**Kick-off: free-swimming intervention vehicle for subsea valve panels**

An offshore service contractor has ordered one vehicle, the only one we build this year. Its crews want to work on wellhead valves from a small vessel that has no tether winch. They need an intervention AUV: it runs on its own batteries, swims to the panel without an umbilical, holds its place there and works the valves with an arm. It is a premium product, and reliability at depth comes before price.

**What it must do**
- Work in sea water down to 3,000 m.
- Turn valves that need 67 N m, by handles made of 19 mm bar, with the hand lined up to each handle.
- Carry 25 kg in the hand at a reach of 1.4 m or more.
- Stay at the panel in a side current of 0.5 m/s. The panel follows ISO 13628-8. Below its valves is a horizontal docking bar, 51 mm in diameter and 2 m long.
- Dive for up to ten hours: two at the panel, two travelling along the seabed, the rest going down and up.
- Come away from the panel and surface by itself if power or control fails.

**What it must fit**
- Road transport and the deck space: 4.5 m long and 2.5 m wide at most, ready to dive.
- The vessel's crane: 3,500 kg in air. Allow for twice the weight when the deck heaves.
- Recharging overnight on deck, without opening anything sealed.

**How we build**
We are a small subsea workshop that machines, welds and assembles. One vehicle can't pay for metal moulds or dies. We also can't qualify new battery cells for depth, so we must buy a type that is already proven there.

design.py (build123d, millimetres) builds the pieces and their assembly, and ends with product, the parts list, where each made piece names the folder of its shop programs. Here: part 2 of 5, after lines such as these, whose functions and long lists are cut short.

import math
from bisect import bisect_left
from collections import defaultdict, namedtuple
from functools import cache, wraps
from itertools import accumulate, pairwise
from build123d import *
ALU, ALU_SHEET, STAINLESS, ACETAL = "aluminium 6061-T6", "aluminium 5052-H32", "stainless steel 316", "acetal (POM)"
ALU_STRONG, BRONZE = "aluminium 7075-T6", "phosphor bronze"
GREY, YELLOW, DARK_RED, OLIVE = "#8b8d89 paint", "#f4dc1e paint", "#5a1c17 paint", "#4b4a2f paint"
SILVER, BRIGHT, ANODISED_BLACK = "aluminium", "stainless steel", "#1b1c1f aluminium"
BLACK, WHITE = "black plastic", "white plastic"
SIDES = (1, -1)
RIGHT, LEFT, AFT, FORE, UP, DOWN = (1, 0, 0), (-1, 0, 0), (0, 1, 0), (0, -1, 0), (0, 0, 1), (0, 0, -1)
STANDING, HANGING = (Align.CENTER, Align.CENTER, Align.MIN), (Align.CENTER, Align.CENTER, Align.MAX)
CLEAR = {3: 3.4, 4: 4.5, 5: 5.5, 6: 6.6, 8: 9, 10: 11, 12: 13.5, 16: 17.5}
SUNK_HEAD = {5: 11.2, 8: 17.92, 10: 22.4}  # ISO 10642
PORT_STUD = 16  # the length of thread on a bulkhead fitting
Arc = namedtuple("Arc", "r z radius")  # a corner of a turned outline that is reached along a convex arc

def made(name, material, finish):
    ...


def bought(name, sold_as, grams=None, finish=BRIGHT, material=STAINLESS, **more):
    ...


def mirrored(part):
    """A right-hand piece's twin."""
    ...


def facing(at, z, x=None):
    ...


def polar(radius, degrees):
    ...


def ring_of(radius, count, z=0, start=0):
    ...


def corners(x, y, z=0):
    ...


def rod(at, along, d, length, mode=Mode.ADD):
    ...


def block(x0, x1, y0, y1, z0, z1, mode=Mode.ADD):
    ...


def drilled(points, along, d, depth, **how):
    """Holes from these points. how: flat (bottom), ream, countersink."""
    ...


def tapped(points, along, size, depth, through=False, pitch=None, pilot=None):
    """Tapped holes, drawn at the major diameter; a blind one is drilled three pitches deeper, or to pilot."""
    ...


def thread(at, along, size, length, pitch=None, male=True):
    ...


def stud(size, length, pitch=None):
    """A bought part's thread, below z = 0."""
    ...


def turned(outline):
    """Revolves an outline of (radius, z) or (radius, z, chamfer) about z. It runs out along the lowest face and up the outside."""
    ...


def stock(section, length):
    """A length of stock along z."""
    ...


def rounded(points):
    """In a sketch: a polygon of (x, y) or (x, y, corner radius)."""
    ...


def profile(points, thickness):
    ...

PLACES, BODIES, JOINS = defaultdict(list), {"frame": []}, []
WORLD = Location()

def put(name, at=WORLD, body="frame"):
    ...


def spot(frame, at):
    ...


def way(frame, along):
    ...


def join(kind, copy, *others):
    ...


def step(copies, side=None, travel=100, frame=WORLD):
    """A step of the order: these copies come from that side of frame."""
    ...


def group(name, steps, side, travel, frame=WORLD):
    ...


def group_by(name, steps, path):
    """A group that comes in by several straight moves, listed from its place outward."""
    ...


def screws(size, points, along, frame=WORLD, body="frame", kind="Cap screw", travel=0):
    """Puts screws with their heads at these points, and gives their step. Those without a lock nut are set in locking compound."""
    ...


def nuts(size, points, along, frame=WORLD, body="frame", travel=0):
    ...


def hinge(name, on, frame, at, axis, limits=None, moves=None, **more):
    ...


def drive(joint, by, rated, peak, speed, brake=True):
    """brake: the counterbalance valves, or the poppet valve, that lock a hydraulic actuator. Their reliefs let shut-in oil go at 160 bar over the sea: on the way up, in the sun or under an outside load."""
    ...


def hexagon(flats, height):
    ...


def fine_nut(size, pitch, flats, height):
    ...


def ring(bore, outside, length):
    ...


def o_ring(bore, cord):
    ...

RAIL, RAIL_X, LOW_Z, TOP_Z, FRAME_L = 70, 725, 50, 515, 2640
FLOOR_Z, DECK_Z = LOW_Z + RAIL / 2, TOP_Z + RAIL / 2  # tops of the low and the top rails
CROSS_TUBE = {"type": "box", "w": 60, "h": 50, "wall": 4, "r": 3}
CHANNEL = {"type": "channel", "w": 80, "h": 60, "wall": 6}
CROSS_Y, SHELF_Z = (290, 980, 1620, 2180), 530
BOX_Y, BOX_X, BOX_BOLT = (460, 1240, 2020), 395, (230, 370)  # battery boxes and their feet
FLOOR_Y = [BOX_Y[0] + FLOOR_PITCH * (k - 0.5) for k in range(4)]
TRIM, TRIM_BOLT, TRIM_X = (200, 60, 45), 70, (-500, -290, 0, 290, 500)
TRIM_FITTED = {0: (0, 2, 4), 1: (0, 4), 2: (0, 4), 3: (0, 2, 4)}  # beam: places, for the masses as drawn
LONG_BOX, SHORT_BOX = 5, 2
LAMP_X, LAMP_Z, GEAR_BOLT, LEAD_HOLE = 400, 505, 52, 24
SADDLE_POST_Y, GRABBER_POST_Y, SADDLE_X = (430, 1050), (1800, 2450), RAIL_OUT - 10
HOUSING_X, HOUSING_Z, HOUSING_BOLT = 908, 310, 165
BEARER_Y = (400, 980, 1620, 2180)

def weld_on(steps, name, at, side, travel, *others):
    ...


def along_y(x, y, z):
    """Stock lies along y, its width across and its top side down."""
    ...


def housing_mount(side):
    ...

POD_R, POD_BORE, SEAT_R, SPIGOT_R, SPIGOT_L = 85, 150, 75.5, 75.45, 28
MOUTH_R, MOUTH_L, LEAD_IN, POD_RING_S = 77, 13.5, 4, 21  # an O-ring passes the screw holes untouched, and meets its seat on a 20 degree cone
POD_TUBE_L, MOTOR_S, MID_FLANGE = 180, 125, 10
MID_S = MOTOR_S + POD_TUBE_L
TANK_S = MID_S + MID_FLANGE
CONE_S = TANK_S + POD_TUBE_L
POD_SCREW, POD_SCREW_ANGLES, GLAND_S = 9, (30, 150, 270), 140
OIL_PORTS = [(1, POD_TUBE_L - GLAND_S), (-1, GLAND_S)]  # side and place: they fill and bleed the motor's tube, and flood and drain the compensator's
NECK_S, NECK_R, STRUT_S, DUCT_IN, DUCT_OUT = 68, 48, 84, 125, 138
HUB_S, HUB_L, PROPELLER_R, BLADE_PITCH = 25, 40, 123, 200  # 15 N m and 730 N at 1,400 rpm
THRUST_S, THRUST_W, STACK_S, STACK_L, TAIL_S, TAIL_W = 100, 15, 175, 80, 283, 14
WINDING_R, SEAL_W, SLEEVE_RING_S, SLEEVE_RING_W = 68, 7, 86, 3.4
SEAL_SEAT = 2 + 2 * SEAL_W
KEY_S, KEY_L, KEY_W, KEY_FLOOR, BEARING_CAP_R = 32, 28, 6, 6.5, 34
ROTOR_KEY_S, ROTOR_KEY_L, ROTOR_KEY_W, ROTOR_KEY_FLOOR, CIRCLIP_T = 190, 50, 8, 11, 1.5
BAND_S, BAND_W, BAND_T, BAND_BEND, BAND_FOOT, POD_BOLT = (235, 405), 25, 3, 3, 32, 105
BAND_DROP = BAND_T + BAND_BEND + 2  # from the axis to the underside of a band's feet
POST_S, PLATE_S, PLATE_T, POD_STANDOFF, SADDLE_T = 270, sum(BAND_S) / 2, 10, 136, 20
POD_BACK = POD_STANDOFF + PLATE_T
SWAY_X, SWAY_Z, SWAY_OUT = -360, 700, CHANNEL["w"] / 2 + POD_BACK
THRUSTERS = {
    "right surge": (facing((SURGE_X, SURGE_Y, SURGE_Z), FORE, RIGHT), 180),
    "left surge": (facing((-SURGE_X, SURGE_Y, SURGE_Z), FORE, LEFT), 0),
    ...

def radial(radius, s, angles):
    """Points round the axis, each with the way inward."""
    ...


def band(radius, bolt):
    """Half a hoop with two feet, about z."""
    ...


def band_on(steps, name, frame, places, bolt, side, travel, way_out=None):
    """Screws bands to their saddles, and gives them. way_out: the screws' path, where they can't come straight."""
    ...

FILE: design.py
def build_thruster(steps, name, saddles):
    mount, clock = THRUSTERS[name]
    frame, bench = mount * Rot(0, 0, clock), []

    def at(part, s=0, body="frame"):
        return put(part, frame * Pos(0, 0, s), body)

    def fit(copies, side, travel):
        bench.append(step(copies, side, travel, frame))

    def spigot_screws(s):
        for point, inward in radial(POD_R, s, POD_SCREW_ANGLES):
            bench.append(screws("M5x20", [point], inward, frame, kind="Countersunk screw"))

    bell, shaft = at("Drive bell"), at("Propeller shaft", 0, name)
    spindle, cap_s = [step(shaft)], THRUST_S + 2 * THRUST_W
    for s in (THRUST_S + THRUST_W, THRUST_S):
        spindle.append(step([outer := at("Thrust outer ring", s), inner := at("Thrust inner ring", s, name)], DOWN, cap_s, frame))
        join("press", inner, shaft)
        join("press", outer, bell)  # a push fit that the cap clamps
    bench.append(step(bell))
    for turn in (0, 180):
        fit(seal := put("Shaft seal", frame * Pos(0, 0, NECK_S + SEAL_SEAT - SEAL_W) * Rot(turn, 0, 0)), DOWN, 30)
        join("press", seal, bell)
    bench += group(f"{name} spindle", spindle, UP, 160, frame)
    fit(at("Bearing cap", cap_s), UP, 180)
    bench.append(screws("M5x12", ring_of(BEARING_CAP_R, 3, cap_s + 4), DOWN, frame))
    fit(at("Sleeve O-ring", SLEEVE_RING_S, name), DOWN, 95)
    fit(at("Wear sleeve", HUB_S + HUB_L, name), DOWN, 110)
    fit(put("Propeller key", frame * Pos(KEY_FLOOR, 0, KEY_S + KEY_L / 2), name), RIGHT, 50)
    fit(at("Propeller", HUB_S, name), DOWN, 80)
    fit(at("Washer M16", HUB_S - 3, name), DOWN, 30)
    bench.append(nuts(16, [(0, 0, HUB_S - 3)], DOWN, frame, name))
    fit(put("Rotor key", frame * Pos(ROTOR_KEY_FLOOR, 0, ROTOR_KEY_S + ROTOR_KEY_L / 2), name), RIGHT, 50)
    fit(rotor := at("Rotor", STACK_S, name), UP, 130)
    fit(clip := at("Rotor circlip", STACK_S + STACK_L + 0.05, name), UP, 50)
    join("snap", clip, shaft)
    fit([at("Tail outer ring", TAIL_S), inner := at("Tail inner ring", TAIL_S, name)], UP, 20)
    join("press", shaft, inner)
    fit(at("Pod O-ring", MOTOR_S + POD_RING_S), UP, 170)
    tube, stator = at("Pod tube", MOTOR_S), at("Stator")
    join("glue", stator, tube)
    gland = put("Penetrator", frame * facing((0, POD_R - 1, MOTOR_S + GLAND_S), AFT))
    bench += group(f"{name} stator", [step(tube), step(stator, UP, 160, frame), step(gland, AFT, 12, frame)], UP, 190, frame)
    spigot_screws(MOTOR_S + POD_SCREW)
    middle = [step(at("Middle bell")), step(at("Pod O-ring", MID_S - POD_RING_S), DOWN, 15, frame), step(at("Pod O-ring", TANK_S + POD_RING_S), UP, 15, frame)]
    bench += group(f"{name} middle bell", middle, UP, 40, frame)
    spigot_screws(MID_S - POD_SCREW)
    fit(at("Pod compensator", TANK_S), UP, 40)
    # motor and compensator are filled as one, from outside: through the valve in the lower port, until the upper one bleeds oil. The oil is left undrawn
    ports = [frame * facing((0, side * (POD_R - 1), MOTOR_S + s), (0, side, 0)) for side, s in OIL_PORTS]
    for part, port in zip(("Fill valve", "Fill plug"), sorted(ports, key=lambda port: port.position.Z)):
        bench.append(step(put(part, port), UP, 12, port))
    fit(tank := at("Pod tube", TANK_S), UP, 150)
    spigot_screws(TANK_S + POD_SCREW)
    fit(at("Pod nose"), UP, 30)
    spigot_screws(CONE_S - POD_SCREW)
    bench.append(fit_parts("Pod anode", [(0, POD_R - 1, TANK_S + GLAND_S)], AFT, frame, 12))
    bench.append({"put": (liners := [at("Pod liner", s - BAND_W / 2) for s in BAND_S]), "in_place": "wound"})
    for point, inward in radial(NECK_R, STRUT_S, (45, 135, 225, 315)):
        fit(put("Duct strut", frame * facing(point, -Vector(inward))), -Vector(inward), 100)
    fit(at("Duct"), DOWN, 130)
    for point, inward in radial(DUCT_OUT, STRUT_S, (45, 135, 225, 315)):
        bench.append(screws("M8x100", [point], inward, frame, kind="Countersunk screw"))
    way_out = {"heave": [(0, -100, 0), (0, 0, 65), (300, 0, 0), (0, 0, 900)], "tail sway": [(0, 200, 0), (-1500, 0, 0)]}.get(name, [Vector(way(mount, RIGHT)) * 500])
    steps += group_by(f"{name} thruster", bench, way_out)
    bands = band_on(steps, "Pod band", mount, BAND_S, POD_BOLT, RIGHT, 100, way_out if name == "tail sway" else None)
    for strap, seat, liner, held in zip(bands, saddles, liners, (tube, tank)):
        join("glue", liner, held)
        join("clamp", strap, liner)
        join("clamp", seat, liner)
    hinge(name, "frame", frame, (0, 0, STACK_S), UP)
    drive(name, [stator, rotor], 15, 30, 8400, brake=False)


def weld_thruster_plates(steps, frame_parts):
    carriers = {"right surge": (frame_parts["thruster post"][1], frame_parts["stringer"][1]), "left surge": (frame_parts["thruster post"][-1], frame_parts["stringer"][-1]),
                "heave": frame_parts["lift posts"][1:]}
    for name, y, bearer, foot in zip(("nose sway", "tail sway"), BEARER_Y[::3], frame_parts["bearers"], ([], frame_parts["cross"][3:])):
        carriers[name] = [weld_on(steps, "King post", Pos(SWAY_X + POST_S, y, SHELF_Z), AFT, 100, bearer, *foot)]
    saddles = {}
    for name, (mount, _) in THRUSTERS.items():
        plate = weld_on(steps, "Thruster plate", mount * facing((-POD_BACK, 0, PLATE_S), RIGHT, UP), way(mount, RIGHT), 100, *carriers[name])
        saddles[name] = [weld_on(steps, "Pod saddle", mount * Pos(0, 0, s), way(mount, RIGHT), 50, plate) for s in BAND_S]
    return saddles


# ---------------------------------------------------------------- side housings: z runs aft from the nose cap's shoulder, y up
HOUSING_Y, HOUSING_L, HOUSING_R, HOUSING_WALL = 260, 1120, 138, 22
CAP_SEAT_R, CAP_SPIGOT, CAP_RIM, CAP_BOSS, CAP_BOLT_R = HOUSING_R - HOUSING_WALL + 0.2, 30, 20, 35, 128
CAP_GROOVES, CAP_GROOVE_R, CAP_GROOVE_W, CAP_SEAT_L, CAP_DOME = (6, 17), 112, 6.5, CAP_SPIGOT + 5, 50
CAP_LEAD_IN, CAP_LEAD_ANGLE = 2.5, 30  # the mouth opens wider than the O-rings
LINER_T, LINER_SET, STOP_T, STOP_BOLT = 6, 5, 10, (35, 25)  # the tube shrinks by 0.3 in radius at 3,000 m, which the squeezed liner follows
STOP_Y = HOUSING_Y + HOUSING_L + CAP_DOME + STOP_T / 2
CAP_ANODE_T, CAP_ANODE_AT, BLIND_ANODE_AT, VENT_AT, PROBE_AT = 20, (0, -70), (-34, 0), (0, 42), (0, -103)
CAP_PORTS = [polar(88, 36 * k) for k in range(6)] + [polar(42, 90 * k) for k in range(3)] + [(0, 0)]
TRAY_Y, TRAY_T, TRAY_W, TRAY_L, RACK_END_T = -45, 10, 190, 1030, 8
RACK_BOLTS = [(60, -25), (-60, -25), (0, -85)]
BAYS, BAY_BOLT = [125 + 124 * k for k in range(8)], 68
SAFETY_BOARD, BOARD_HOLE, STANDOFF_H = (110, 100), 5, 10
RIB_T, RIB_R, RIB_GAP, RIB_BOLT, PROBE_WAY = 30, HOUSING_R - HOUSING_WALL - 0.3, 0.05, 30, (-60, -75)  # the bore shrinks to the ribs' radius at 3,000 m
SAFETY_PLUGS = {"24V": (-38, 42), "on plug": (-14, 42), "isolating plug": (35, 42), **{name: (46, 21 - 16 * k) for k, name in enumerate(("contactor", "release", "dump_valve", "relay"))},
                **{name: (16 * k - 18, -42) for k, name in enumerate(("leak_power", "leak_control", "insulation", "heartbeat"))}}
UNIT_W, UNIT_L = 112, 110
UNIT_H = {"Frequency converter": 90, "Main contactor": 75, "Main fuse": 50, "DC converter": 45, "Vehicle computer": 92, "Gyro": 100, "Modem unit": 70, "Instrument relay": 60, "Lamp driver": 45}
RACKS = {1: ["Main fuse", "Main contactor"] + ["Frequency converter"] * 6, -1: [None, "Instrument relay", "DC converter", "Vehicle computer", "Vehicle computer", "Gyro", "Modem unit", "Lamp driver"]}


def housing_frame(side):
    return facing((side * HOUSING_X, HOUSING_Y, HOUSING_Z), AFT, LEFT)


def board_holes(size):
    return corners(size[0] / 2 - BOARD_HOLE, size[1] / 2 - BOARD_HOLE)


@made("Housing tube", ALU_STRONG, "#c4c6c8 aluminium")
def make_housing_tube():  # honed stock, so that the seats clean up; 205 MPa in the bore at 3,000 m
    with BuildPart() as tube:
        stock({"type": "tube", "d": 2 * HOUSING_R, "wall": HOUSING_WALL}, HOUSING_L)
        for z, inward in ((0, UP), (HOUSING_L, DOWN)):
            rod((0, 0, z), inward, 2 * CAP_SEAT_R, CAP_SEAT_L, Mode.SUBTRACT)
            with Locations(facing((0, 0, z), inward)):
                Cone(CAP_SEAT_R + CAP_LEAD_IN * math.tan(math.radians(CAP_LEAD_ANGLE)), CAP_SEAT_R, CAP_LEAD_IN, align=STANDING, mode=Mode.SUBTRACT)
            tapped(ring_of(CAP_BOLT_R, 8, z, 22.5), inward, 6, 14)
    return tube.part


def housing_cap(crown):
    r = CAP_SEAT_R - 0.04
    grooves = [corner for z in CAP_GROOVES for corner in ((r, z), (CAP_GROOVE_R, z), (CAP_GROOVE_R, z + CAP_GROOVE_W), (r, z + CAP_GROOVE_W))]
    turned([*crown, (120, -CAP_RIM), (HOUSING_R, -CAP_RIM, 1), (HOUSING_R, 0), (r, 0), *grooves, (r, CAP_SPIGOT, 1.5), (0, CAP_SPIGOT)])
    drilled(ring_of(CAP_BOLT_R, 8, -CAP_RIM, 22.5), UP, CLEAR[6], CAP_RIM)


@made("Connector cap", ALU_STRONG, ANODISED_BLACK)
def make_connector_cap():
    with BuildPart() as cap:
        housing_cap([(0, -CAP_BOSS), (120, -CAP_BOSS, 3)])
        tapped([(x, y, -CAP_BOSS) for x, y in CAP_PORTS], UP, 16, 18, pitch=1.5, pilot=CAP_BOSS + CAP_SPIGOT)
        tapped([(*CAP_ANODE_AT, -CAP_BOSS)], UP, 6, 12)
        tapped([(x, y, CAP_SPIGOT) for x, y in RACK_BOLTS], DOWN, 6, 14)
    return cap.part


@made("Blind cap", ALU_STRONG, SILVER)
def make_blind_cap():
    with BuildPart() as cap:
        housing_cap([(0, -CAP_DOME), (60, -CAP_DOME), Arc(120, -CAP_RIM - 4, 110)])
        tapped([(STOP_BOLT[0], side * STOP_BOLT[1], -CAP_DOME) for side in SIDES], UP, 8, 18)
        tapped([(*BLIND_ANODE_AT, -CAP_DOME)], UP, 6, 12)
        tapped([(*VENT_AT, -CAP_DOME)], UP, 10, 12, pitch=1, pilot=CAP_DOME + CAP_SPIGOT)
    return cap.part


@bought("Housing O-ring", "ORING 224x5", None, "black rubber", "rubber NBR")
def make_housing_o_ring():
    return o_ring(2 * CAP_GROOVE_R, 5)


@bought("Housing vent", "vacuum test and pressure relief plug M10 x 1, 300 bar, with face seal", 25)
def make_housing_vent():
    return nipple(10, 1, 14, 14)


@bought("Cap anode", "zinc disc anode 48 x 20, for an M6 screw", 250, "zinc steel", "zinc")
def make_cap_anode():  # its screw bonds it to a housing's cap or a link of the arm, and their screws to the rest
    return ring(CLEAR[6], 48, CAP_ANODE_T)


@bought("Band liner", "ribbed EPDM clamp liner 25 x 6", 130, "black rubber", "rubber EPDM")
def make_band_liner():
    return ring(2 * HOUSING_R, 2 * (HOUSING_R + LINER_T), BAND_W)


@made("Housing band", STAINLESS, BRIGHT)
def make_housing_band():
    return band(HOUSING_R + LINER_SET, HOUSING_BOLT)


@made("Housing saddle", ALU, GREY)
def make_housing_saddle():  # the band's feet seat on it
    radius, root = HOUSING_R + LINER_SET, SADDLE_X - HOUSING_X
    wide = radius + BAND_FOOT
    with BuildPart() as seat:
        with BuildSketch():
            rounded([(-BAND_DROP, -wide), (-BAND_DROP, wide), (root + 20, wide), (root, wide - 15), (root, 15 - wide), (root + 20, -wide)])
            Circle(radius, mode=Mode.SUBTRACT)
        extrude(amount=SADDLE_T / 2, both=True)
        tapped([(-BAND_DROP, side * HOUSING_BOLT, 0) for side in SIDES], LEFT, 8, 20)
    return seat.part


@made("Housing stop", ALU, GREY)
def make_housing_stop():  # the blind cap is screwed to it, and the tube is free to shorten
    root, (x, y) = SADDLE_X - HOUSING_X, STOP_BOLT
    with BuildPart() as stop:
        profile([(root, -60), (14 - x, -y - 14, 10), (14 - x, y + 14, 10), (root, 60)], STOP_T)
        with Locations((-x, y), (-x, -y)):
            Hole(CLEAR[8] / 2 + 0.5)
    return stop.part


@made("Rack tray", ALU, SILVER)
def make_rack_tray():
    start = CAP_SPIGOT + RACK_END_T
    with BuildPart() as tray:
        with BuildSketch():
            Rectangle(TRAY_W, TRAY_L, align=(Align.CENTER, Align.MAX))
        extrude(amount=TRAY_T)
        tapped([(side * BAY_BOLT, start - z, TRAY_T) for z in BAYS for side in SIDES], DOWN, 5, TRAY_T, through=True)
        tapped([(x, start - BAYS[0] + y, TRAY_T) for x, y, _ in board_holes(SAFETY_BOARD)], DOWN, 3, TRAY_T, through=True)
        drilled([(side * RIB_BOLT, start - z, TRAY_T) for z in BAYS[2:] for side in SIDES], DOWN, CLEAR[5], TRAY_T, countersink=SUNK_HEAD[5])
    return tray.part


@made("Heat rib", ALU, SILVER)
def make_heat_rib():  # under each converter, it rests on the bore in thermal grease: 115 W reach the sea with a rise of 20 K
    top = TRAY_Y - TRAY_T
    with BuildPart() as rib:
        with BuildSketch():
            with Locations((0, RIB_R + RIB_GAP + HOUSING_WALL - HOUSING_R)):
                Circle(RIB_R)
            with Locations((0, top)):
                Rectangle(TRAY_W, HOUSING_R, align=(Align.CENTER, Align.MAX), mode=Mode.INTERSECT)
        extrude(amount=RIB_T / 2, both=True)
        drilled([(*PROBE_WAY, RIB_T / 2)], DOWN, 10, RIB_T)
        tapped([(side * RIB_BOLT, top, 0) for side in SIDES], FORE, 5, 14)
    return rib.part


@made("Rack end", ALU, SILVER)
def make_rack_end():
    with BuildPart() as end:
        with BuildSketch():
            Circle(HOUSING_R - HOUSING_WALL - 0.6)
            with Locations((0, -10)):
                Rectangle(2 * HOUSING_R, HOUSING_R, align=(Align.CENTER, Align.MIN), mode=Mode.SUBTRACT)
            with Locations(*RACK_BOLTS):
                Circle(CLEAR[6] / 2 + 0.7, mode=Mode.SUBTRACT)
        extrude(amount=RACK_END_T)
        tapped([(*PROBE_AT, 0)], UP, 5, RACK_END_T, through=True)
    return end.part


@bought("Leak probe", "two-electrode leak probe, M5 stud", 6, WHITE, ACETAL)
def make_leak_probe():  # it stands 3 mm over the bottom of the bore
    with BuildPart() as probe:
        turned([(0, 0), (10, 0), (10, 12, 1), (0, 12)])
        stud(5, RACK_END_T - 1)
    return probe.part


def rack_unit(name, round_body=False, fins=0):
    height = UNIT_H[name]
    with BuildPart() as unit:
        with BuildSketch():
            RectangleRounded(2 * BAY_BOLT + 16, UNIT_L, 5)
            with Locations((BAY_BOLT, 0), (-BAY_BOLT, 0)):
                Circle(CLEAR[5] / 2, mode=Mode.SUBTRACT)
        extrude(amount=4)
        Cylinder(45, height, align=STANDING) if round_body else Box(UNIT_W, UNIT_L, height, align=STANDING)
        if fins:
            with Locations((0, 0, 8)), GridLocations(100 / fins, 0, fins, 1):
                Box(50 / fins, UNIT_L, 18, align=STANDING, mode=Mode.SUBTRACT)
    return unit.part


@bought("Frequency converter", "frequency converter 240 V DC in, three-phase 3 kW out, 16 A, 28 A peak, CAN, with soft charge, cooled through its base plate", 1900, "#3b4a5c plastic", ALU)
def make_frequency_converter():  # it stands on the tray in thermal grease
    return rack_unit("Frequency converter")


@bought("Main contactor", "DC contactor 400 V 150 A, coil 24 V 5 W", 750, BLACK, "PBT-GF30 V0")
def make_main_contactor():
    return rack_unit("Main contactor", round_body=True)


@bought("Main fuse", "DC fuse 400 V 100 A in its holder, with insulation monitor", 450, WHITE, "PBT-GF30 V0")
def make_main_fuse():
    return rack_unit("Main fuse")


@bought("Instrument relay", "sealed DC relay 24 V 50 A, open without current, coil 24 V 2 W, with fused outlets", 350, BLACK, "PBT-GF30 V0")
def make_instrument_relay():  # all 24 V loads but the safety board lie behind it
    return rack_unit("Instrument relay", round_body=True)


@bought("Lamp driver", "two-channel lamp switch and dimmer 24 V, 2 x 3 A, RS-485", 300, SILVER, ALU)
def make_lamp_driver():
    return rack_unit("Lamp driver")


@bought("DC converter", "isolated DC converter 24 V to 5 V and 12 V, 100 W, fused", 600, SILVER, ALU)
def make_dc_converter():
    return rack_unit("DC converter", fins=12)


@bought("Vehicle computer", "PC/104 computer stack with CAN, serial and Ethernet, 24 V 20 W", 1100, "#2d6a3f plastic", ALU)
def make_vehicle_computer():
    return rack_unit("Vehicle computer")


@bought("Gyro", "fibre-optic gyro and motion sensor, 24 V 10 W", 2400, "#24508f paint", ALU)
def make_gyro():
    return rack_unit("Gyro", round_body=True)


@bought("Modem unit", "acoustic modem electronics, 100 bit/s and 8 kbit/s, 24 V 40 W", 1300, SILVER, ALU)
def make_modem_unit():
    return rack_unit("Modem unit")


def bare_board(size):
    with BuildPart() as board:
        with BuildSketch():
            Rectangle(*size)
            with Locations(*board_holes(size)):
                Circle(1.6, mode=Mode.SUBTRACT)
        extrude(amount=1.6)
    return board.part


@made("Safety board", "FR4", "green")
def make_safety_board():
    return bare_board(SAFETY_BOARD)


@bought("Board pillar", "hexagon pillar M3 x 10, male and female", 2, "brass", "brass C360")
def make_board_pillar():
    with BuildPart() as pillar:
        hexagon(5.5, STANDOFF_H)
        stud(3, 6)
        tapped([(0, 0, STANDOFF_H)], DOWN, 3, 7)
    return pillar.part


def fit_board(steps, name, size, frame):
    holes = board_holes(size)
    steps += [step([put("Board pillar", frame * Pos(at)) for at in holes], UP, 10, frame), step(put(name, frame * Pos(0, 0, STANDOFF_H)), UP, 20, frame),
              screws("M3x6", [(x, y, STANDOFF_H + 1.6) for x, y, _ in holes], DOWN, frame)]


CONNECTOR_L, BATTERY_PORTS, CHARGE_PORT = 70, (0, 6), 9


def bulkhead_connector():
    with BuildPart() as connector:
        hexagon(22, 8)
        turned([(0, 8), (10, 8), (10, 16), (14, 16, 1), (14, 42, 1), (10, 42), (8, CONNECTOR_L), (0, CONNECTOR_L)])
        stud(16, PORT_STUD, 1.5)
    return connector.part


@bought("Connector", "subsea bulkhead connector M16 x 1.5, up to 16 contacts, 600 V 20 A, with its face seal and keyed plug", 190, "#d6d3cc plastic")
def make_connector():
    return bulkhead_connector()


@bought("Power connector", "subsea bulkhead connector M16 x 1.5, one contact, 600 V 125 A, with its face seal and keyed plug", 220, "#d6d3cc plastic")
def make_power_connector():
    return bulkhead_connector()


@bought("Charge socket", "subsea charging socket M16 x 1.5, 600 V 25 A, with fuse, blocking diode, face seal and dummy plug", 210, "#4b2a6b plastic")
def make_charge_socket():
    return bulkhead_connector()


def fit_parts(name, points, out, frame=WORLD, travel=20, body="frame"):
    return step([put(name, frame * facing(at, out), body) for at in points], out, travel, frame)


def fit_cap_anode(steps, frame, x, y, z, body="frame"):
    """On a face that looks down the frame's z."""
    steps += [fit_parts("Cap anode", [(x, y, z)], DOWN, frame, body=body), screws("M6x30", [(x, y, z - CAP_ANODE_T)], UP, frame, body)]


def build_housing(steps, side):
    frame, hand = housing_frame(side), "power" if side > 0 else "control"
    seals = [z + CAP_GROOVE_W / 2 for z in CAP_GROOVES]
    tray_at = frame * facing((0, TRAY_Y - TRAY_T, CAP_SPIGOT + RACK_END_T), AFT, RIGHT)
    tray, chassis = put("Rack tray", tray_at), []
    chassis.append(step(tray))
    for z, towards in ((CAP_SPIGOT, DOWN), (CAP_SPIGOT + RACK_END_T + TRAY_L, UP)):
        weld_on(chassis, "Rack end", frame * Pos(0, 0, z), way(frame, towards), 20, tray)
    for z in (z for z, unit in zip(BAYS, RACKS[side]) if unit == "Frequency converter"):
        chassis += [step(put("Heat rib", frame * Pos(0, 0, z)), FORE, 20, frame), screws("M5x20", [(k * RIB_BOLT, TRAY_Y, z) for k in SIDES], FORE, frame, kind="Countersunk screw")]
    chassis += [fit_parts("Leak probe", [(*PROBE_AT, CAP_SPIGOT + RACK_END_T + z)], out, frame) for z, out in ((0, UP), (TRAY_L, DOWN))]
    kinds = {CHARGE_PORT: "Charge socket", **{k: "Power connector" for k in BATTERY_PORTS if side > 0}}
    rack = [step(put("Connector cap", frame)), *[step(put("Housing O-ring", frame * Pos(0, 0, z)), UP, 40, frame) for z in seals],
            step([put(kinds.get(k, "Connector"), frame * facing((x, y, -CAP_BOSS), DOWN)) for k, (x, y) in enumerate(CAP_PORTS)], DOWN, 20, frame),
            *group(f"{hand} chassis", chassis, UP, 50, frame), screws("M6x20", [(x, y, CAP_SPIGOT + RACK_END_T) for x, y in RACK_BOLTS], DOWN, frame)]
    fit_cap_anode(rack, frame, *CAP_ANODE_AT, -CAP_BOSS)
    for z, unit in zip(BAYS, RACKS[side]):
        bay = frame * facing((0, TRAY_Y, z), AFT, RIGHT)
        if unit:
            rack += [step(put(unit, bay), UP, 120, bay), screws("M5x12", [(k * BAY_BOLT, 0, 4) for k in SIDES], DOWN, bay)]
        else:
            fit_board(rack, "Safety board", SAFETY_BOARD, bay)
    aft = frame * facing((0, 0, HOUSING_L), DOWN, (side, 0, 0))
    blind = [step(put("Blind cap", aft)), *[step(put("Housing O-ring", aft * Pos(0, 0, z)), UP, 40, aft) for z in seals], fit_parts("Housing vent", [(*VENT_AT, -CAP_DOME)], DOWN, aft)]
    fit_cap_anode(blind, aft, *BLIND_ANODE_AT, -CAP_DOME)
    liners = [put("Band liner", housing_mount(side) * Pos(0, 0, y - BAND_W / 2)) for y in SADDLE_POST_Y]
    bench = [step(tube := put("Housing tube", frame)), {"put": liners, "in_place": "wound"}]
    join("glue", tube, *liners)
    for name, parts, end, travel in ((f"{hand} rack", rack, frame, HOUSING_L), (f"{hand} blind cap", blind, aft, 50)):
        bench += [*group(name, parts, DOWN, travel, end), screws("M6x30", ring_of(CAP_BOLT_R, 8, -CAP_RIM, 22.5), UP, end)]
    steps += [*group_by(f"{hand} housing", bench, [(side * 1.5, 0, 0), (0, -1600, 0)]),
              screws("M8x25", [(STOP_BOLT[0], k * STOP_BOLT[1], -CAP_DOME - STOP_T) for k in SIDES], UP, aft)]
    band_on(steps, "Housing band", housing_mount(side), SADDLE_POST_Y, HOUSING_BOLT, DOWN, 1200)


# ---------------------------------------------------------------- batteries: lead-acid blocks in boxes whose oil is left undrawn
CELL, CELL_PITCH, TERMINAL_X, TERMINAL_H, FUSE = (520, 125, 270), 127, 215, 15, (24, 24, 18)
BOX_BASE, BOX_WALL, BOX_H, BOX_BEND, BOX_IN_W, RIM_W, RIM_T, LID_T = 8, 8, 330, 14, 526, 29, 10, 8  # 40 MPa in the welds when the gas valve opens
BOX_PORT_X, BOX_PORT_Z, GASKET_T, GASKET_SET = 170, 295, 2, 1.7
LID_SLOPE, GAS_VALVE_X = 2, -250  # the lid rises inboard, and leads the gas of each charge to a relief valve at its highest edge
BOX_TOP, LID_SEAT = Pos(0, 0, BOX_BASE + BOX_H) * Rot(0, LID_SLOPE, 0), RIM_T + GASKET_SET
CHOCK_T, FILL_REACH = 25, 24
CHOCK_X = {"High chock": -CELL[0] / 2, "Low chock": CELL[0] / 2 - CHOCK_T}  # their inboard faces


def box_frame(side, place):
    """x runs outboard."""
    return Pos(side * BOX_X, BOX_Y[place], FLOOR_Z) * Rot(0, 0, 90 - 90 * side)


def box_inside(cells):
    return cells * CELL_PITCH + 5


def lid_screws(cells):
    x, y, rows = BOX_IN_W / 2 + 17, box_inside(cells) / 2 + 17, 6 if cells == LONG_BOX else 3
    return [(side * x, y * (2 * k / rows - 1)) for side in SIDES for k in range(rows + 1)] + [(k * x / 5, side * y) for k in (-3, -1, 1, 3) for side in SIDES]


def box_sheet(cells, thickness, window, tap=False):
    with BuildPart() as sheet:
        with BuildSketch():
            RectangleRounded(BOX_IN_W + 2 * RIM_W, box_inside(cells) + 2 * RIM_W, 12)
            if window:
                RectangleRounded(BOX_IN_W, box_inside(cells), BOX_BEND, mode=Mode.SUBTRACT)
            if not tap:
                with Locations(*lid_screws(cells)):
                    Circle(CLEAR[6] / 2, mode=Mode.SUBTRACT)
        extrude(amount=thickness)
        if tap:
            tapped([(x, y, thickness) for x, y in lid_screws(cells)], DOWN, 6, thickness, through=True)
        if not window:
            tapped([(GAS_VALVE_X, 0, thickness)], DOWN, 10, thickness, through=True, pitch=1)
    return sheet.part


def box_wall(cells):
    """Half of the wall: one end, with half of each side."""
    end = -box_inside(cells) / 2
    with BuildPart() as wall:
        with BuildSketch():
            RectangleRounded(BOX_IN_W + 2 * BOX_WALL, box_inside(cells) + 2 * BOX_WALL, BOX_BEND + BOX_WALL)
            RectangleRounded(BOX_IN_W, box_inside(cells), BOX_BEND, mode=Mode.SUBTRACT)
            split(bisect_by=Plane.XZ)
        extrude(amount=2 * BOX_H)
        split(bisect_by=Plane(BOX_TOP).move(Pos(0, 0, -BOX_BASE)), keep=Keep.BOTTOM)
        drilled([(side * BOX_PORT_X, end - BOX_WALL, BOX_PORT_Z) for side in SIDES], AFT, 16.5, BOX_WALL)
    return wall.part


@made("Battery base", ALU_SHEET, DARK_RED)
def make_battery_base():
    with BuildPart() as base:
        with BuildSketch():
            RectangleRounded(BOX_IN_W + 2 * RIM_W, 2 * BOX_BOLT[1] + 36, 12)
            with Locations(*corners(*BOX_BOLT)):
                Circle(CLEAR[8] / 2, mode=Mode.SUBTRACT)
        extrude(amount=BOX_BASE)
    return base.part


@made("Long box wall", ALU_SHEET, DARK_RED)
def make_long_box_wall():
    return box_wall(LONG_BOX)


@made("Long box twin wall", ALU_SHEET, DARK_RED)
def make_long_box_twin_wall():
    return mirrored(make_long_box_wall())


@made("Long box rim", ALU_SHEET, DARK_RED)
def make_long_box_rim():
    return box_sheet(LONG_BOX, RIM_T, True, tap=True)


@made("Long box gasket", "rubber NBR", "black rubber")
def make_long_box_gasket():
    return box_sheet(LONG_BOX, GASKET_T, True)


@made("Long box lid", ALU_SHEET, DARK_RED)
def make_long_box_lid():
    return box_sheet(LONG_BOX, LID_T, False)


@made("Short box wall", ALU_SHEET, DARK_RED)
def make_short_box_wall():
    return box_wall(SHORT_BOX)


@made("Short box twin wall", ALU_SHEET, DARK_RED)
def make_short_box_twin_wall():
    return mirrored(make_short_box_wall())


@made("Short box rim", ALU_SHEET, DARK_RED)
def make_short_box_rim():
    return box_sheet(SHORT_BOX, RIM_T, True, tap=True)


@made("Short box gasket", "rubber NBR", "black rubber")
def make_short_box_gasket():
    return box_sheet(SHORT_BOX, GASKET_T, True)


@made("Short box lid", ALU_SHEET, DARK_RED)
def make_short_box_lid():
    return box_sheet(SHORT_BOX, LID_T, False)


def chock(x):
    """It holds one end of a block down under the lid's bolted edge, shut in between wall, terminal and its neighbours. Gas passes through its notch."""
    half, slope = CELL[1] / 2 - 2.5, math.radians(LID_SLOPE)
    height = round(BOX_H - CELL[2] + LID_SEAT / math.cos(slope) - (x + CHOCK_T) * math.tan(slope), 1)
    with BuildPart() as plate:
        profile([(-half, 0), (half, 0), (half, height), (25, height), (25, height - 12, 6), (-25, height - 12, 6), (-25, height), (-half, height)], CHOCK_T)
    return plate.part


@made("High chock", "PP", WHITE)
def make_high_chock():
    return chock(CHOCK_X["High chock"])


@made("Low chock", "PP", WHITE)
def make_low_chock():
    return chock(CHOCK_X["Low chock"])


@bought("Gas valve", "gas relief valve M10 x 1, opens at 0.35 bar, with a bleed button and face seal", 20, WHITE)
def make_gas_valve():  # its stud ends flush with the lid's underside
    return nipple(10, 1, 17, 14, screwed=LID_T)


@bought("Battery block", "pressure-tolerant lead-acid battery block 12 V 167 Ah", 50000, "#3a3d42 plastic", "PP")
def make_battery_block():
    with BuildPart() as cell:
        Box(*CELL, align=STANDING)
        fillet(cell.edges().filter_by(Axis.Z), 6)
        with Locations(*[(side * TERMINAL_X, 0, CELL[2]) for side in SIDES]):
            Cylinder(10, TERMINAL_H, align=STANDING)
        tapped([(side * TERMINAL_X, 0, CELL[2] + TERMINAL_H) for side in SIDES], DOWN, 8, 14)
    return cell.part


def terminal_fuse():
    with BuildPart() as fuse:
        Box(*FUSE, align=STANDING)
        Hole(CLEAR[8] / 2)
    return fuse.part


@bought("Long box fuse", "oil-filled battery terminal fuse 300 V DC 125 A", 45, WHITE, "PBT-GF30 V0")
def make_long_box_fuse():
    return terminal_fuse()


@bought("Short box fuse", "oil-filled battery terminal fuse 58 V DC 20 A", 45, WHITE, "PBT-GF30 V0")
def make_short_box_fuse():
    return terminal_fuse()


@bought("Bulkhead nut", "thin hexagon nut ISO 8675 M16 x 1.5", 18)
def make_bulkhead_nut():
    return fine_nut(16, 1.5, 24, 8)


def elbow(body, reach):
    """A right-angle bulkhead fitting: its cable or hose leaves along +x, 22 from the wall."""
    with BuildPart() as fitting:
        turned([(0, 0), (body / 2, 0), (body / 2, 40, 3), (0, 40)])
        rod((0, 0, 22), RIGHT, 0.6 * body, reach)
        stud(16, PORT_STUD, 1.5)
    return fitting.part


@bought("Battery connector", "right-angle subsea power connector M16 x 1.5, 600 V 125 A, with its face seal and keyed plug", 260, "#c0202a plastic")
def make_battery_connector():
    return elbow(38, 45)


@bought("Oil port", "oil fill and compensator elbow M16 x 1.5, with face seal and bleed screw", 120, "#2b3f8f plastic")
def make_oil_port():
    return elbow(28, 35)


@bought("Fill port", "self-sealing oil filling elbow M16 x 1.5, with face seal; its mouth is M14 x 1.5", 130, "#2b3f8f plastic")
def make_fill_port():
    with BuildPart() as port:
        add(elbow(28, FILL_REACH))
        rod((FILL_REACH, 0, 22), RIGHT, 14, 10)
        thread((FILL_REACH, 0, 22), RIGHT, 14, 10, 1.5)
    return port.part


@bought("Fill cap", "sealing screw cap M14 x 1.5 with its O-ring", 20)
def make_fill_cap():
    with BuildPart() as cap:
        hexagon(19, 16)
        tapped([(0, 0, 0)], UP, 14, 13, pitch=1.5, pilot=13)
    return cap.part


def hosed_end(place):
    """A box's hose comes to the end that looks toward the vehicle's middle; the box is filled at the other."""
    return 1 if place == 0 else -1

def build_battery(steps, side, place, cells):
    frame, kind = box_frame(side, place), "Long" if cells == LONG_BOX else "Short"
    bench = [step(base := put("Battery base", frame))]
    first = weld_on(bench, f"{kind} box wall", frame * Pos(0, 0, BOX_BASE), UP, 50, base)
    second = weld_on(bench, f"{kind} box twin wall", frame * Pos(0, 0, BOX_BASE) * Rot(0, 0, 180), UP, BOX_H + 30, base, first)
    weld_on(bench, f"{kind} box rim", top := frame * BOX_TOP, UP, 50, first, second)
    for k in range(cells):
        at = frame * Pos(0, (k - (cells - 1) / 2) * CELL_PITCH, BOX_BASE)
        chocks = [put(name, at * facing((x + CHOCK_T / 2, 0, CELL[2]), RIGHT, AFT)) for name, x in CHOCK_X.items()]
        bench += [step(cell := put("Battery block", at), UP, 360), step(chocks, UP, 100)]
        join("rests", cell, base)
        for copy in chocks:
            join("rests", copy, cell)
        if k == 0:
            post = at * Pos(TERMINAL_X, 0, CELL[2] + TERMINAL_H)
            bench += [step(put(f"{kind} box fuse", post), UP, 80), screws("M8x30", [(0, 0, FUSE[2])], DOWN, post, travel=80)]
    for end in SIDES:
        for name, x in (("Battery connector", BOX_PORT_X), ("Oil port" if side * end == hosed_end(place) else "Fill port", -BOX_PORT_X)):
            at = facing((x, end * (box_inside(cells) / 2 + BOX_WALL), BOX_BASE + BOX_PORT_Z), (0, end, 0), DOWN)
            bench += [step(put(name, frame * at), UP, 20, frame * at), fit_parts("Bulkhead nut", [(0, 0, -BOX_WALL)], DOWN, frame * at, 15)]
            if name == "Fill port":
                bench.append(fit_parts("Fill cap", [(FILL_REACH, 0, 22)], RIGHT, frame * at, 15))
    bench += [step(put(f"{kind} box gasket", top * Pos(0, 0, RIM_T)), UP, 20, top), step(put(f"{kind} box lid", top * Pos(0, 0, LID_SEAT)), UP, 20, top),
              screws("M6x20", [(x, y, LID_SEAT + LID_T) for x, y in lid_screws(cells)], DOWN, top), fit_parts("Gas valve", [(GAS_VALVE_X, 0, LID_SEAT + LID_T)], UP, top)]
    # every box slides out aft with the hulls and the pump in place; the one ahead of the pump first crosses to the left lane
    aside = [(-2 * BOX_X, 0, 0)] * ((side, place) == (1, 0))
    steps += group_by(f"battery {len(PLACES['Battery base'])}", bench, [*aside, (0, FRAME_L + 700 - BOX_Y[place], 0)])
    return frame


def bolt_to_floor(steps, frame, points, thickness, screw):
    steps += [screws(screw, [(x, y, thickness) for x, y, _ in points], DOWN, frame), nuts(8, [(x, y, -CHANNEL["wall"]) for x, y, _ in points], DOWN, frame)]


# ---------------------------------------------------------------- drop weight and trim
RELEASE_W, RELEASE_T, WEIGHT_GAP, WEIGHT = 180, 20, 35, (300, 35, 640)  # it weighs 45 kg in the sea
WEIGHT_PINS, WEIGHT_PIN_D, WEIGHT_PIN_L, WEIGHT_SEAT_D = corners(70, 250), 20, 15, 36
HOOK_H, HOOK_BOLT, HOOK_GRIP, LINK_D = 120, 62, 30, 20
RELEASE_UNIT_Y, RELEASE_UNIT_H, RELEASE_PLUG = -130, 130, 16
RELEASE_HOOK = "subsea release hook 3000 m with its drop link, safe load 10 kN; it stays locked past centre without current, and a pulse of 24 V 30 W opens it under load"


@made("Release beam", ALU, GREY)
def make_release_beam():
    with BuildPart() as beam:
        with BuildSketch():
            RectangleRounded(RELEASE_W, 2 * BOX_BOLT[1] + 36, 8)
            Circle(LINK_D / 2 + 4, mode=Mode.SUBTRACT)
        extrude(amount=RELEASE_T)
        drilled([(0, side * BOX_BOLT[1], RELEASE_T) for side in SIDES], DOWN, CLEAR[8], RELEASE_T)
        tapped([(side * HOOK_BOLT, 0, RELEASE_T) for side in SIDES], DOWN, 8, RELEASE_T, through=True)
        tapped([(0, RELEASE_UNIT_Y + side * GEAR_BOLT, RELEASE_T) for side in SIDES], DOWN, 6, RELEASE_T, through=True)
    return beam.part


@bought("Release hook", RELEASE_HOOK, 3200)
def make_release_hook():
    with BuildPart() as hook:
        with BuildSketch():
            SlotOverall(2 * HOOK_BOLT + 26, 60)
            with Locations((HOOK_BOLT, 0), (-HOOK_BOLT, 0)):
                Circle(CLEAR[8] / 2, mode=Mode.SUBTRACT)
        extrude(amount=10)
        turned([(0, 0), (45, 0), (45, HOOK_H, 3), (9, HOOK_H), (9, HOOK_H + 30), (0, HOOK_H + 30)])
        rod((0, 0, 0), UP, LINK_D + 0.05, HOOK_GRIP, Mode.SUBTRACT)
    return hook.part


@bought("Drop link", RELEASE_HOOK, 160)
def make_drop_link():  # a screw in its end draws the weight up against the four pins' shoulders with 3 kN; it falls with the weight
    end = 1 - RELEASE_T - WEIGHT_GAP
    with BuildPart() as link:
        turned([(0, end), (LINK_D / 2, end, 1), (LINK_D / 2, HOOK_GRIP, 1), (0, HOOK_GRIP)])
        tapped([(0, 0, end)], UP, 10, 28)
    return link.part


@bought("Release unit", "ballast release unit 3000 m with its own battery, dive timer and pressure switch; it fires only deeper than 10 m, when its 24 V hold line or its time runs out", 1300, "#d9792b paint", ALU)
def make_release_unit():  # on deck and on the crane nothing can let the weight go
    with BuildPart() as unit:
        foot(GEAR_BOLT)
        turned([(0, 0), (35, 0), (35, RELEASE_UNIT_H, 3), (0, RELEASE_UNIT_H)])
        for side in SIDES:
            rod((side * RELEASE_PLUG, 0, RELEASE_UNIT_H), UP, 18, 30)
    return unit.part


@made("Drop weight", "mild steel S235", "zinc steel")
def make_drop_weight():
    with BuildPart() as weight:
        stock({"type": "rect", "w": WEIGHT[0], "h": WEIGHT[1]}, WEIGHT[2])
        under, middle = WEIGHT[1] / 2, WEIGHT[2] / 2
        drilled([(x, under, middle + y) for x, y, _ in WEIGHT_PINS], FORE, WEIGHT_PIN_D + 4, WEIGHT[1])
        drilled([(0, under, middle)], FORE, CLEAR[10], WEIGHT[1], countersink=SUNK_HEAD[10])
    return weight.part


@made("Weight pin", ALU, GREY)
def make_weight_pin():  # the weight bears on its shoulder, so that it can't tilt, slide or turn
    r, end = WEIGHT_PIN_D / 2, WEIGHT_GAP + WEIGHT_PIN_L
    with BuildPart() as pin:
        turned([(0, 0), (WEIGHT_SEAT_D / 2, 0), (WEIGHT_SEAT_D / 2, WEIGHT_GAP, 0.5), (r, WEIGHT_GAP), (r, end, 3), (0, end)])
    return pin.part


def fit_drop_weight(steps):
    frame, underside = Pos(0, BOX_Y[1], FLOOR_Z), -WEIGHT_GAP - WEIGHT[1]
    bench, top = [step(beam := put("Release beam", frame))], frame * Pos(0, 0, RELEASE_T)
    for at in WEIGHT_PINS:
        weld_on(bench, "Weight pin", frame * facing(at, DOWN), DOWN, 20, beam)
    bench += [step([put("Release hook", top), put("Drop link", top)], UP, 100), screws("M8x25", [(side * HOOK_BOLT, 0, 10) for side in SIDES], DOWN, top)]
    fit_instrument(bench, ["Release unit"], top * Pos(0, RELEASE_UNIT_Y, 0) * Rot(0, 0, 90), GEAR_BOLT)
    steps += group("release", bench, UP, 200)
    bolt_to_floor(steps, frame, [(0, k * BOX_BOLT[1], 0) for k in SIDES], RELEASE_T, "M8x40")
    steps += [step(put("Drop weight", along_y(0, BOX_Y[1] - WEIGHT[2] / 2, FLOOR_Z + underside + WEIGHT[1] / 2)), DOWN, 60),
              screws("M10x60", [(0, 0, underside)], UP, frame, kind="Countersunk screw")]


@bought("Trim weight", "plastic-coated lead trim weight 200 x 60 x 45, with two bushed holes for M6", 6000, BLACK, "lead")
def make_trim_weight():  # it weighs 5.4 kg in the sea
    with BuildPart() as weight:
        with BuildSketch():
            RectangleRounded(*TRIM[:2], 6)
            with Locations((TRIM_BOLT, 0), (-TRIM_BOLT, 0)):
                Circle(CLEAR[6] / 2, mode=Mode.SUBTRACT)
        extrude(amount=-TRIM[2])
    return weight.part


def fit_trim(steps):
    seats = [(TRIM_X[place], FLOOR_Y[beam], FLOOR_Z - CHANNEL["wall"]) for beam, places in TRIM_FITTED.items() for place in places]
    steps += [step([put("Trim weight", Pos(at)) for at in seats], DOWN, 70), screws("M6x50", [(x + side * TRIM_BOLT, y, z - TRIM[2]) for x, y, z in seats for side in SIDES], UP)]


# ---------------------------------------------------------------- hydraulic supply, 140 bar
SHELF_T, SHELF_X, SHELF_W = 10, 420, 520
MIDDLE_Y, MIDDLE_L = (CROSS_Y[1] + CROSS_Y[2]) / 2, CROSS_Y[2] - CROSS_Y[1] - CROSS_TUBE["w"]
AFT_Y, AFT_L = (CROSS_Y[2] + CROSS_Y[3]) / 2, CROSS_Y[3] - CROSS_Y[2] - CROSS_TUBE["w"]
PUMP_BOLT_R, PUMP_FLANGE_T, PUMP_TOP = 200, 30, 210  # six M12 on a 400 mm circle
PUMP_PORTS = {"pressure": (-60, 130), "return": (20, 130), "oil": (-130, -30), "power": (90, -100), "data": (20, -130)}
COMPENSATOR_AT, COMPENSATOR_BOLT, COMPENSATOR_H = [(0, -188), (170, -188)], 70, 320
FORE_X, FORE_W, FORE_Y, FORE_L = 330, 310, (CROSS_Y[0] + CROSS_Y[1]) / 2, CROSS_Y[1] - CROSS_Y[0] - CROSS_TUBE["w"]
DRUM_D, DRUM_L, DRUM_Y, DRUM_Z, DRUM_FOOT_T, DRUM_BOLT = 240, 480, 50, 135, 12, (135, 160)  # the batteries' compensators lie along the fore shelves
DRUM_NIPPLE = (0, DRUM_Y + DRUM_L / 2 - 30, DRUM_Z + DRUM_D / 2 + 15)
ANODE_BOLT, ANODE_T = 50, 25
ANODE_AT = {"Pump shelf": [(0, -255)], "Compensator shelf": [(0, -60)], "Valve shelf": [(side * 360, 150) for side in SIDES]}
JUNCTION, JUNCTION_WALL, JUNCTION_FLOOR, JUNCTION_LID, JUNCTION_BOLT = (280, 290, 95), 18, 20, 15, (100, 105)
JUNCTION_Y, JUNCTION_PORT_Z, JUNCTION_PORT_X, BLEED_AT = 135, 52, (-100, -60, 60, 100), (-100, 105)
JUNCTION_OIL = facing((JUNCTION[0] / 2, 60, JUNCTION_PORT_Z), RIGHT, AFT)
VALVE_BLOCK, VALVE_X, VALVE_BOX_AT, VALVE_BOLT = (130, 280, 85), 28, (250, -70), (45, 120)
VALVE_Y = [40 * k - 100 for k in range(6)]
# four-way cavity of size SAE 08, 3/4-16 UNF: the diameter and depth of each step, from the thread to the nose; then the depths of its ports B, pressure and A
CAVITY, CAVITY_THREAD, CAVITY_PORTS, PORT_D = [(17.46, 19.1), (15.88, 33.3), (14.29, 47.6), (12.7, 56)], (19.05, 25.4 / 16), (14.7, 28.9, 43.2), 6
CAVITY_TAP, CAVITY_PILOT, CAVITY_LEAD, SEAL_LAND = 12, 12, 30, 4  # each seal meets its land on a cone of 30 degrees
HEAD_SEAT_D, HEAD_SEAT_ANGLE, HEAD_RING = 20.65, 15, (16.4, 2.2)  # the mouth is a port of ISO 11926-1, whose cone squeezes the O-ring under a cartridge's head
HEAD_SEAT_L = (HEAD_SEAT_D - CAVITY_THREAD[0]) / 2 / math.tan(math.radians(HEAD_SEAT_ANGLE))
COIL_D, COIL_L, COIL_FOOT = 36, 40, 12
WORK_PORT_Z, FEED_Z = [VALVE_BLOCK[2] - depth for depth in CAVITY_PORTS[::-2]], VALVE_BLOCK[2] - CAVITY_PORTS[1]  # A and B; pressure
GALLERIES = [(8, FEED_Z), (VALVE_X, 19)]  # x and z of pressure, beside the cavities, and of return, under their noses
DUMP_VALVE, GRIP_VALVES = (1, 2), [(1, 1), (-1, 3), (-1, 4)]  # box and place
SECOND_DUMP_AT, SECOND_DUMP_REACH = (190, 180), 25  # on the valve shelf; the length of its hose ends and plug
SECOND_DUMP_PORTS = {"claws": ((20, -20, 18), FORE), "return": ((-20, -20, 18), FORE), "jaw": ((-20, 0, 60), UP), "coil": ((20, 0, 60), UP)}
COVER_H, COVER_WALL, COVER_TOP, COVER_PORT_Y = 128, 16, 16, 70  # 10 mm over a valve with two coils
COVER_Z = VALVE_BLOCK[2] + GASKET_SET + COVER_H
COVER_BOLTS = [(side * 57, y) for side in SIDES for y in (-120, -40, 40, 120)] + [(0, side * 132) for side in SIDES]
VALVE_BOARD, VALVE_BOARD_X, NIPPLE_L = (50, 150), -22, 32
BUS_PLUG, COIL_PLUGS = (-4, 68), [(16, 12 * k - 62) for k in range(len(VALVE_Y))]


def compensator_screws(z):
    return [(x + side * COMPENSATOR_BOLT, y + side * COMPENSATOR_BOLT, z) for x, y in COMPENSATOR_AT for side in SIDES]


def shelf(name, width, length, holes, d, window=0):
    with BuildPart() as plate:
        with BuildSketch():
            Rectangle(width, length)
            if window:
                Circle(window / 2, mode=Mode.SUBTRACT)
            with Locations(*holes):
                Circle(d / 2, mode=Mode.SUBTRACT)
        extrude(amount=-SHELF_T)
        tapped([(x + side * ANODE_BOLT, y, 0) for x, y in ANODE_AT[name] for side in SIDES], DOWN, 8, SHELF_T, through=True)
        if name == "Compensator shelf":
            tapped(compensator_screws(0), DOWN, 8, SHELF_T, through=True)
        if name == "Valve shelf":
            tapped([(SECOND_DUMP_AT[0] + side * GEAR_BOLT, SECOND_DUMP_AT[1], 0) for side in SIDES], DOWN, 6, SHELF_T, through=True)
    return plate.part


def valve_box_frame(side):
    """The work ports look aft."""
    return Pos(side * VALVE_BOX_AT[0], VALVE_BOX_AT[1], 0) * Rot(0, 0, 90)


@made("Pump shelf", ALU, GREY)
def make_pump_shelf():
    return shelf("Pump shelf", SHELF_W, MIDDLE_L, ring_of(PUMP_BOLT_R, 6), CLEAR[12], 300)


@made("Compensator shelf", ALU, GREY)
def make_compensator_shelf():
    return shelf("Compensator shelf", SHELF_W, MIDDLE_L, [(y, JUNCTION_Y + x) for x, y, _ in corners(*JUNCTION_BOLT)], CLEAR[6] + 1.4)


def drum_screws(z):
    return [(x, DRUM_Y + y, z) for x, y, _ in corners(*DRUM_BOLT)]


@made("Fore shelf", ALU, GREY)
def make_fore_shelf():
    with BuildPart() as plate:
        with BuildSketch():
            Rectangle(FORE_W, FORE_L)
            RectangleRounded(FORE_W - 100, FORE_L - 120, 40, mode=Mode.SUBTRACT)
        extrude(amount=-SHELF_T)
        tapped(drum_screws(0), DOWN, 8, SHELF_T, through=True)
    return plate.part


@made("Valve shelf", ALU, GREY)
def make_valve_shelf():
    return shelf("Valve shelf", 900, AFT_L, [tuple(spot(valve_box_frame(side), at)) for side in SIDES for at in corners(*VALVE_BOLT)], CLEAR[8])


@bought("Pump unit", "subsea hydraulic power unit, 150 V three-phase 2.6 kW, 140 bar 8.7 l/min, with filter, relief and check valve, leak probe and 23 l of oil", 100000)
def make_pump_unit():
    with BuildPart() as unit:
        turned([(0, -332), (110, -332, 15), (110, 0), (212, 0), (212, PUMP_FLANGE_T, 2), (186, PUMP_FLANGE_T), (186, PUMP_TOP, 8), (0, PUMP_TOP)])
        drilled(ring_of(PUMP_BOLT_R, 6), UP, CLEAR[12], PUMP_FLANGE_T)
        for x, y in PUMP_PORTS.values():
            rod((x, y, PUMP_TOP), UP, 26, 20)
        for side in SIDES:
            with Locations(facing((side * 150, 40, PUMP_TOP + 20), RIGHT)):
                Torus(24, 6)
    return unit.part


@bought("Compensator", "spring-loaded rolling-diaphragm oil compensator 3 l, 0.15 bar, with its oil", 6800, BLACK, ACETAL)
def make_compensator():  # the hydraulics draw 2 l with all rods out at 3,000 m, the valve covers and junction boxes 0.6 l
    top = COMPENSATOR_H - 10
    with BuildPart() as compensator:
        with BuildSketch():
            RectangleRounded(2 * COMPENSATOR_BOLT + 26, 2 * COMPENSATOR_BOLT + 26, 12)
            with Locations(*corners(COMPENSATOR_BOLT, COMPENSATOR_BOLT)):
                Circle(CLEAR[8] / 2, mode=Mode.SUBTRACT)
        extrude(amount=12)
        turned([(0, 12), (80, 12), (80, 150), (83, 150), (83, 175), (80, 175), (80, top, 6), (10, top), (10, COMPENSATOR_H), (0, COMPENSATOR_H)])
    return compensator.part


@bought("Battery compensator", "spring-loaded rolling-diaphragm oil compensator 10 l, bore 220 x stroke 265, 0.15 bar, with bleed screw and 8 l of oil", 15000, BLACK, ACETAL)
def make_battery_compensator():  # three boxes' oil, acid and gas shrink by 5.1 l in the cold at 3,000 m, two boxes' by 4.2 l; 2 l are left empty for warming
    (x, y), r = DRUM_BOLT, DRUM_D / 2
    with BuildPart() as compensator:
        rod((0, DRUM_Y - DRUM_L / 2, DRUM_Z), AFT, DRUM_D, DRUM_L)
        chamfer(compensator.edges().filter_by(GeomType.CIRCLE), 8)
        rod((0, DRUM_Y - 12, DRUM_Z), AFT, DRUM_D + 10, 24)
        for end in SIDES:
            block(-x - 14, x + 14, DRUM_Y + end * y - 20, DRUM_Y + end * y + 20, 0, DRUM_FOOT_T)
            block(-r / 2, r / 2, DRUM_Y + end * y - 20, DRUM_Y + end * y + 20, 0, DRUM_Z - r / 2)
        rod(DRUM_NIPPLE, DOWN, 20, 20)
        drilled(drum_screws(0), UP, CLEAR[8], DRUM_FOOT_T)
    return compensator.part


@bought("Anode", "bolt-on zinc anode 150 x 50 x 25", 1200, "zinc steel", "zinc")
def make_anode():
    with BuildPart() as anode:
        with BuildSketch():
            SlotOverall(150, 50)
            with Locations((ANODE_BOLT, 0), (-ANODE_BOLT, 0)):
                Circle(CLEAR[8] / 2, mode=Mode.SUBTRACT)
        extrude(amount=ANODE_T)
    return anode.part


def junction_screws():
    x, y = (size / 2 - JUNCTION_WALL / 2 for size in JUNCTION[:2])
    return [(side * x, k * 80 - 120) for side in SIDES for k in range(4)] + [(k * 90, side * y) for side in SIDES for k in (-1, 0, 1)]


def box_section(size, wall=0, holes=()):
    """A sketch: the outline of a milled box, its lid or its gasket."""
    with BuildSketch() as section:
        RectangleRounded(*size[:2], 12)
        if wall:
            RectangleRounded(size[0] - 2 * wall, size[1] - 2 * wall, 12, mode=Mode.SUBTRACT)
        if holes:
            with Locations(*holes):
                Circle(CLEAR[6] / 2, mode=Mode.SUBTRACT)
    return section.sketch


def rim_gasket(size, wall, holes):
    with BuildPart() as gasket:
        extrude(box_section(size, wall, holes), GASKET_T)
    return gasket.part


def pocket(size, wall, z, depth):
    with BuildSketch(Plane.XY.offset(z)) as hollow:
        RectangleRounded(size[0] - 2 * wall, size[1] - 2 * wall, 12)
    extrude(hollow.sketch, depth, mode=Mode.SUBTRACT)


@made("Junction box", ALU, "#d9dad6 paint")
def make_junction_box():
    with BuildPart() as box:
        extrude(box_section(JUNCTION), JUNCTION[2])
        pocket(JUNCTION, JUNCTION_WALL, JUNCTION_FLOOR, JUNCTION[2])
        tapped([(x, y, JUNCTION[2]) for x, y in junction_screws()], DOWN, 6, 14)
        tapped(corners(*JUNCTION_BOLT), UP, 6, 12)
        for end, ports in ((1, JUNCTION_PORT_X), (-1, JUNCTION_PORT_X[2:3])):
            tapped([(x, end * JUNCTION[1] / 2, JUNCTION_PORT_Z) for x in ports], (0, -end, 0), 16, JUNCTION_WALL, through=True, pitch=1.5)
        tapped([JUNCTION_OIL.position], LEFT, 16, JUNCTION_WALL, through=True, pitch=1.5)
        tapped([(0, 0, JUNCTION_FLOOR)], DOWN, 6, 12)
    return box.part


@made("Junction gasket", "rubber NBR", "black rubber")
def make_junction_gasket():
    return rim_gasket(JUNCTION, JUNCTION_WALL, junction_screws())


@made("Junction lid", ALU, "#b4b7ba aluminium")
def make_junction_lid():
    with BuildPart() as lid:
        extrude(box_section(JUNCTION), JUNCTION_LID)
        drilled([(x, y, JUNCTION_LID) for x, y in junction_screws()], DOWN, CLEAR[6], JUNCTION_LID)
        tapped([(*BLEED_AT, JUNCTION_LID)], DOWN, 10, JUNCTION_LID, through=True, pitch=1)
    return lid.part


@bought("Terminal block", "terminal block, 24 ways, 600 V 20 A", 220, "#d9792b plastic", "PA6 V0")
def make_terminal_block():
    with BuildPart() as strip:
        Box(180, 44, 10, align=STANDING)
        with Locations((50, 0), (-50, 0)):
            Box(72, 44, 35, align=STANDING)
        Cylinder(CLEAR[6] / 2, 10, align=STANDING, mode=Mode.SUBTRACT)
    return strip.part


def fit_junction_box(steps, frame, side, travel):
    lid_z = JUNCTION[2] + GASKET_SET
    bench = [step(put("Junction box", frame)), step(put("Terminal block", frame * Pos(0, 0, JUNCTION_FLOOR)), UP, 100, frame), screws("M6x20", [(0, 0, JUNCTION_FLOOR + 10)], DOWN, frame, travel=90),
             fit_parts("Connector", [(x, JUNCTION[1] / 2, JUNCTION_PORT_Z) for x in JUNCTION_PORT_X], AFT, frame),
             fit_parts("Blanking cap", [(JUNCTION_PORT_X[2], -JUNCTION[1] / 2, JUNCTION_PORT_Z)], FORE, frame), step(put("Oil port", frame * JUNCTION_OIL), RIGHT, 20, frame),
             step(put("Junction gasket", frame * Pos(0, 0, JUNCTION[2])), UP, 20, frame), step(put("Junction lid", frame * Pos(0, 0, lid_z)), UP, 20, frame),
             screws("M6x25", [(x, y, lid_z + JUNCTION_LID) for x, y in junction_screws()], DOWN, frame), fit_parts("Fill plug", [(*BLEED_AT, lid_z + JUNCTION_LID)], UP, frame)]
    steps += [*group(f"junction box {len(PLACES['Junction box'])}", bench, side, travel), screws("M6x20", corners(*JUNCTION_BOLT, -SHELF_T), UP, frame)]


@bought("Blanking cap", "subsea service socket M16 x 1.5 for Ethernet, with three caps: off, deck (it bridges the on loop) and dive (the isolating loop too)", 260)
def make_blanking_cap():
    with BuildPart() as cap:
        turned([(0, 0), (33, 0), (33, 10), (27, 10), (27, 36, 3), (18, 36), (18, 28), (0, 28)])
        stud(16, PORT_STUD, 1.5)
    return cap.part


def cavity_lead(wide, narrow):
    return (wide - narrow) / 2 / math.tan(math.radians(CAVITY_LEAD))


@made("Valve block", ALU, SILVER)
def make_valve_block():
    (width, length, height), (size, pitch) = VALVE_BLOCK, CAVITY_THREAD
    mouths, face = [(VALVE_X, y, height) for y in VALVE_Y], width / 2
    with BuildPart() as manifold:
        extrude(box_section(VALVE_BLOCK), height)
        for end in SIDES:
            tapped([(x, end * length / 2, z) for x, z in GALLERIES], (0, -end, 0), 14, 14, pitch=1.5, pilot=length / 2 + 2)
        drilled(mouths, DOWN, CAVITY_PILOT, height - GALLERIES[1][1])
        for at in mouths:
            rod(at, DOWN, size, CAVITY_TAP, Mode.SUBTRACT)
            thread(at, DOWN, size, CAVITY_TAP, pitch, male=False)
            with Locations(facing(at, DOWN)):
                Cone(HEAD_SEAT_D / 2, size / 2, HEAD_SEAT_L, align=STANDING, mode=Mode.SUBTRACT)
            for d, depth in CAVITY:
                rod(at, DOWN, d, depth, Mode.SUBTRACT)
            for (wide, depth), (narrow, _) in pairwise(CAVITY):
                with Locations(facing(Vector(at) - (0, 0, depth), DOWN)):
                    Cone(wide / 2, narrow / 2, cavity_lead(wide, narrow), align=STANDING, mode=Mode.SUBTRACT)
        ports, feeds = [(face, y, z) for y in VALVE_Y for z in WORK_PORT_Z], [(face, y, FEED_Z) for y in VALVE_Y]
        tapped(ports, LEFT, 10, 12, pitch=1)
        drilled(ports, LEFT, PORT_D, face - VALVE_X)
        tapped(feeds, LEFT, 8, 10, pitch=1)
        drilled(feeds, LEFT, PORT_D, face - GALLERIES[0][0])
        tapped([(x, y, height) for x, y in COVER_BOLTS], DOWN, 6, 15)
        tapped([(VALVE_BOARD_X + x, y, height) for x, y, _ in board_holes(VALVE_BOARD)], DOWN, 3, 8)
        tapped(corners(*VALVE_BOLT), UP, 8, 18)
    return manifold.part


@made("Valve gasket", "rubber NBR", "black rubber")
def make_valve_gasket():
    return rim_gasket(VALVE_BLOCK, COVER_WALL, COVER_BOLTS)
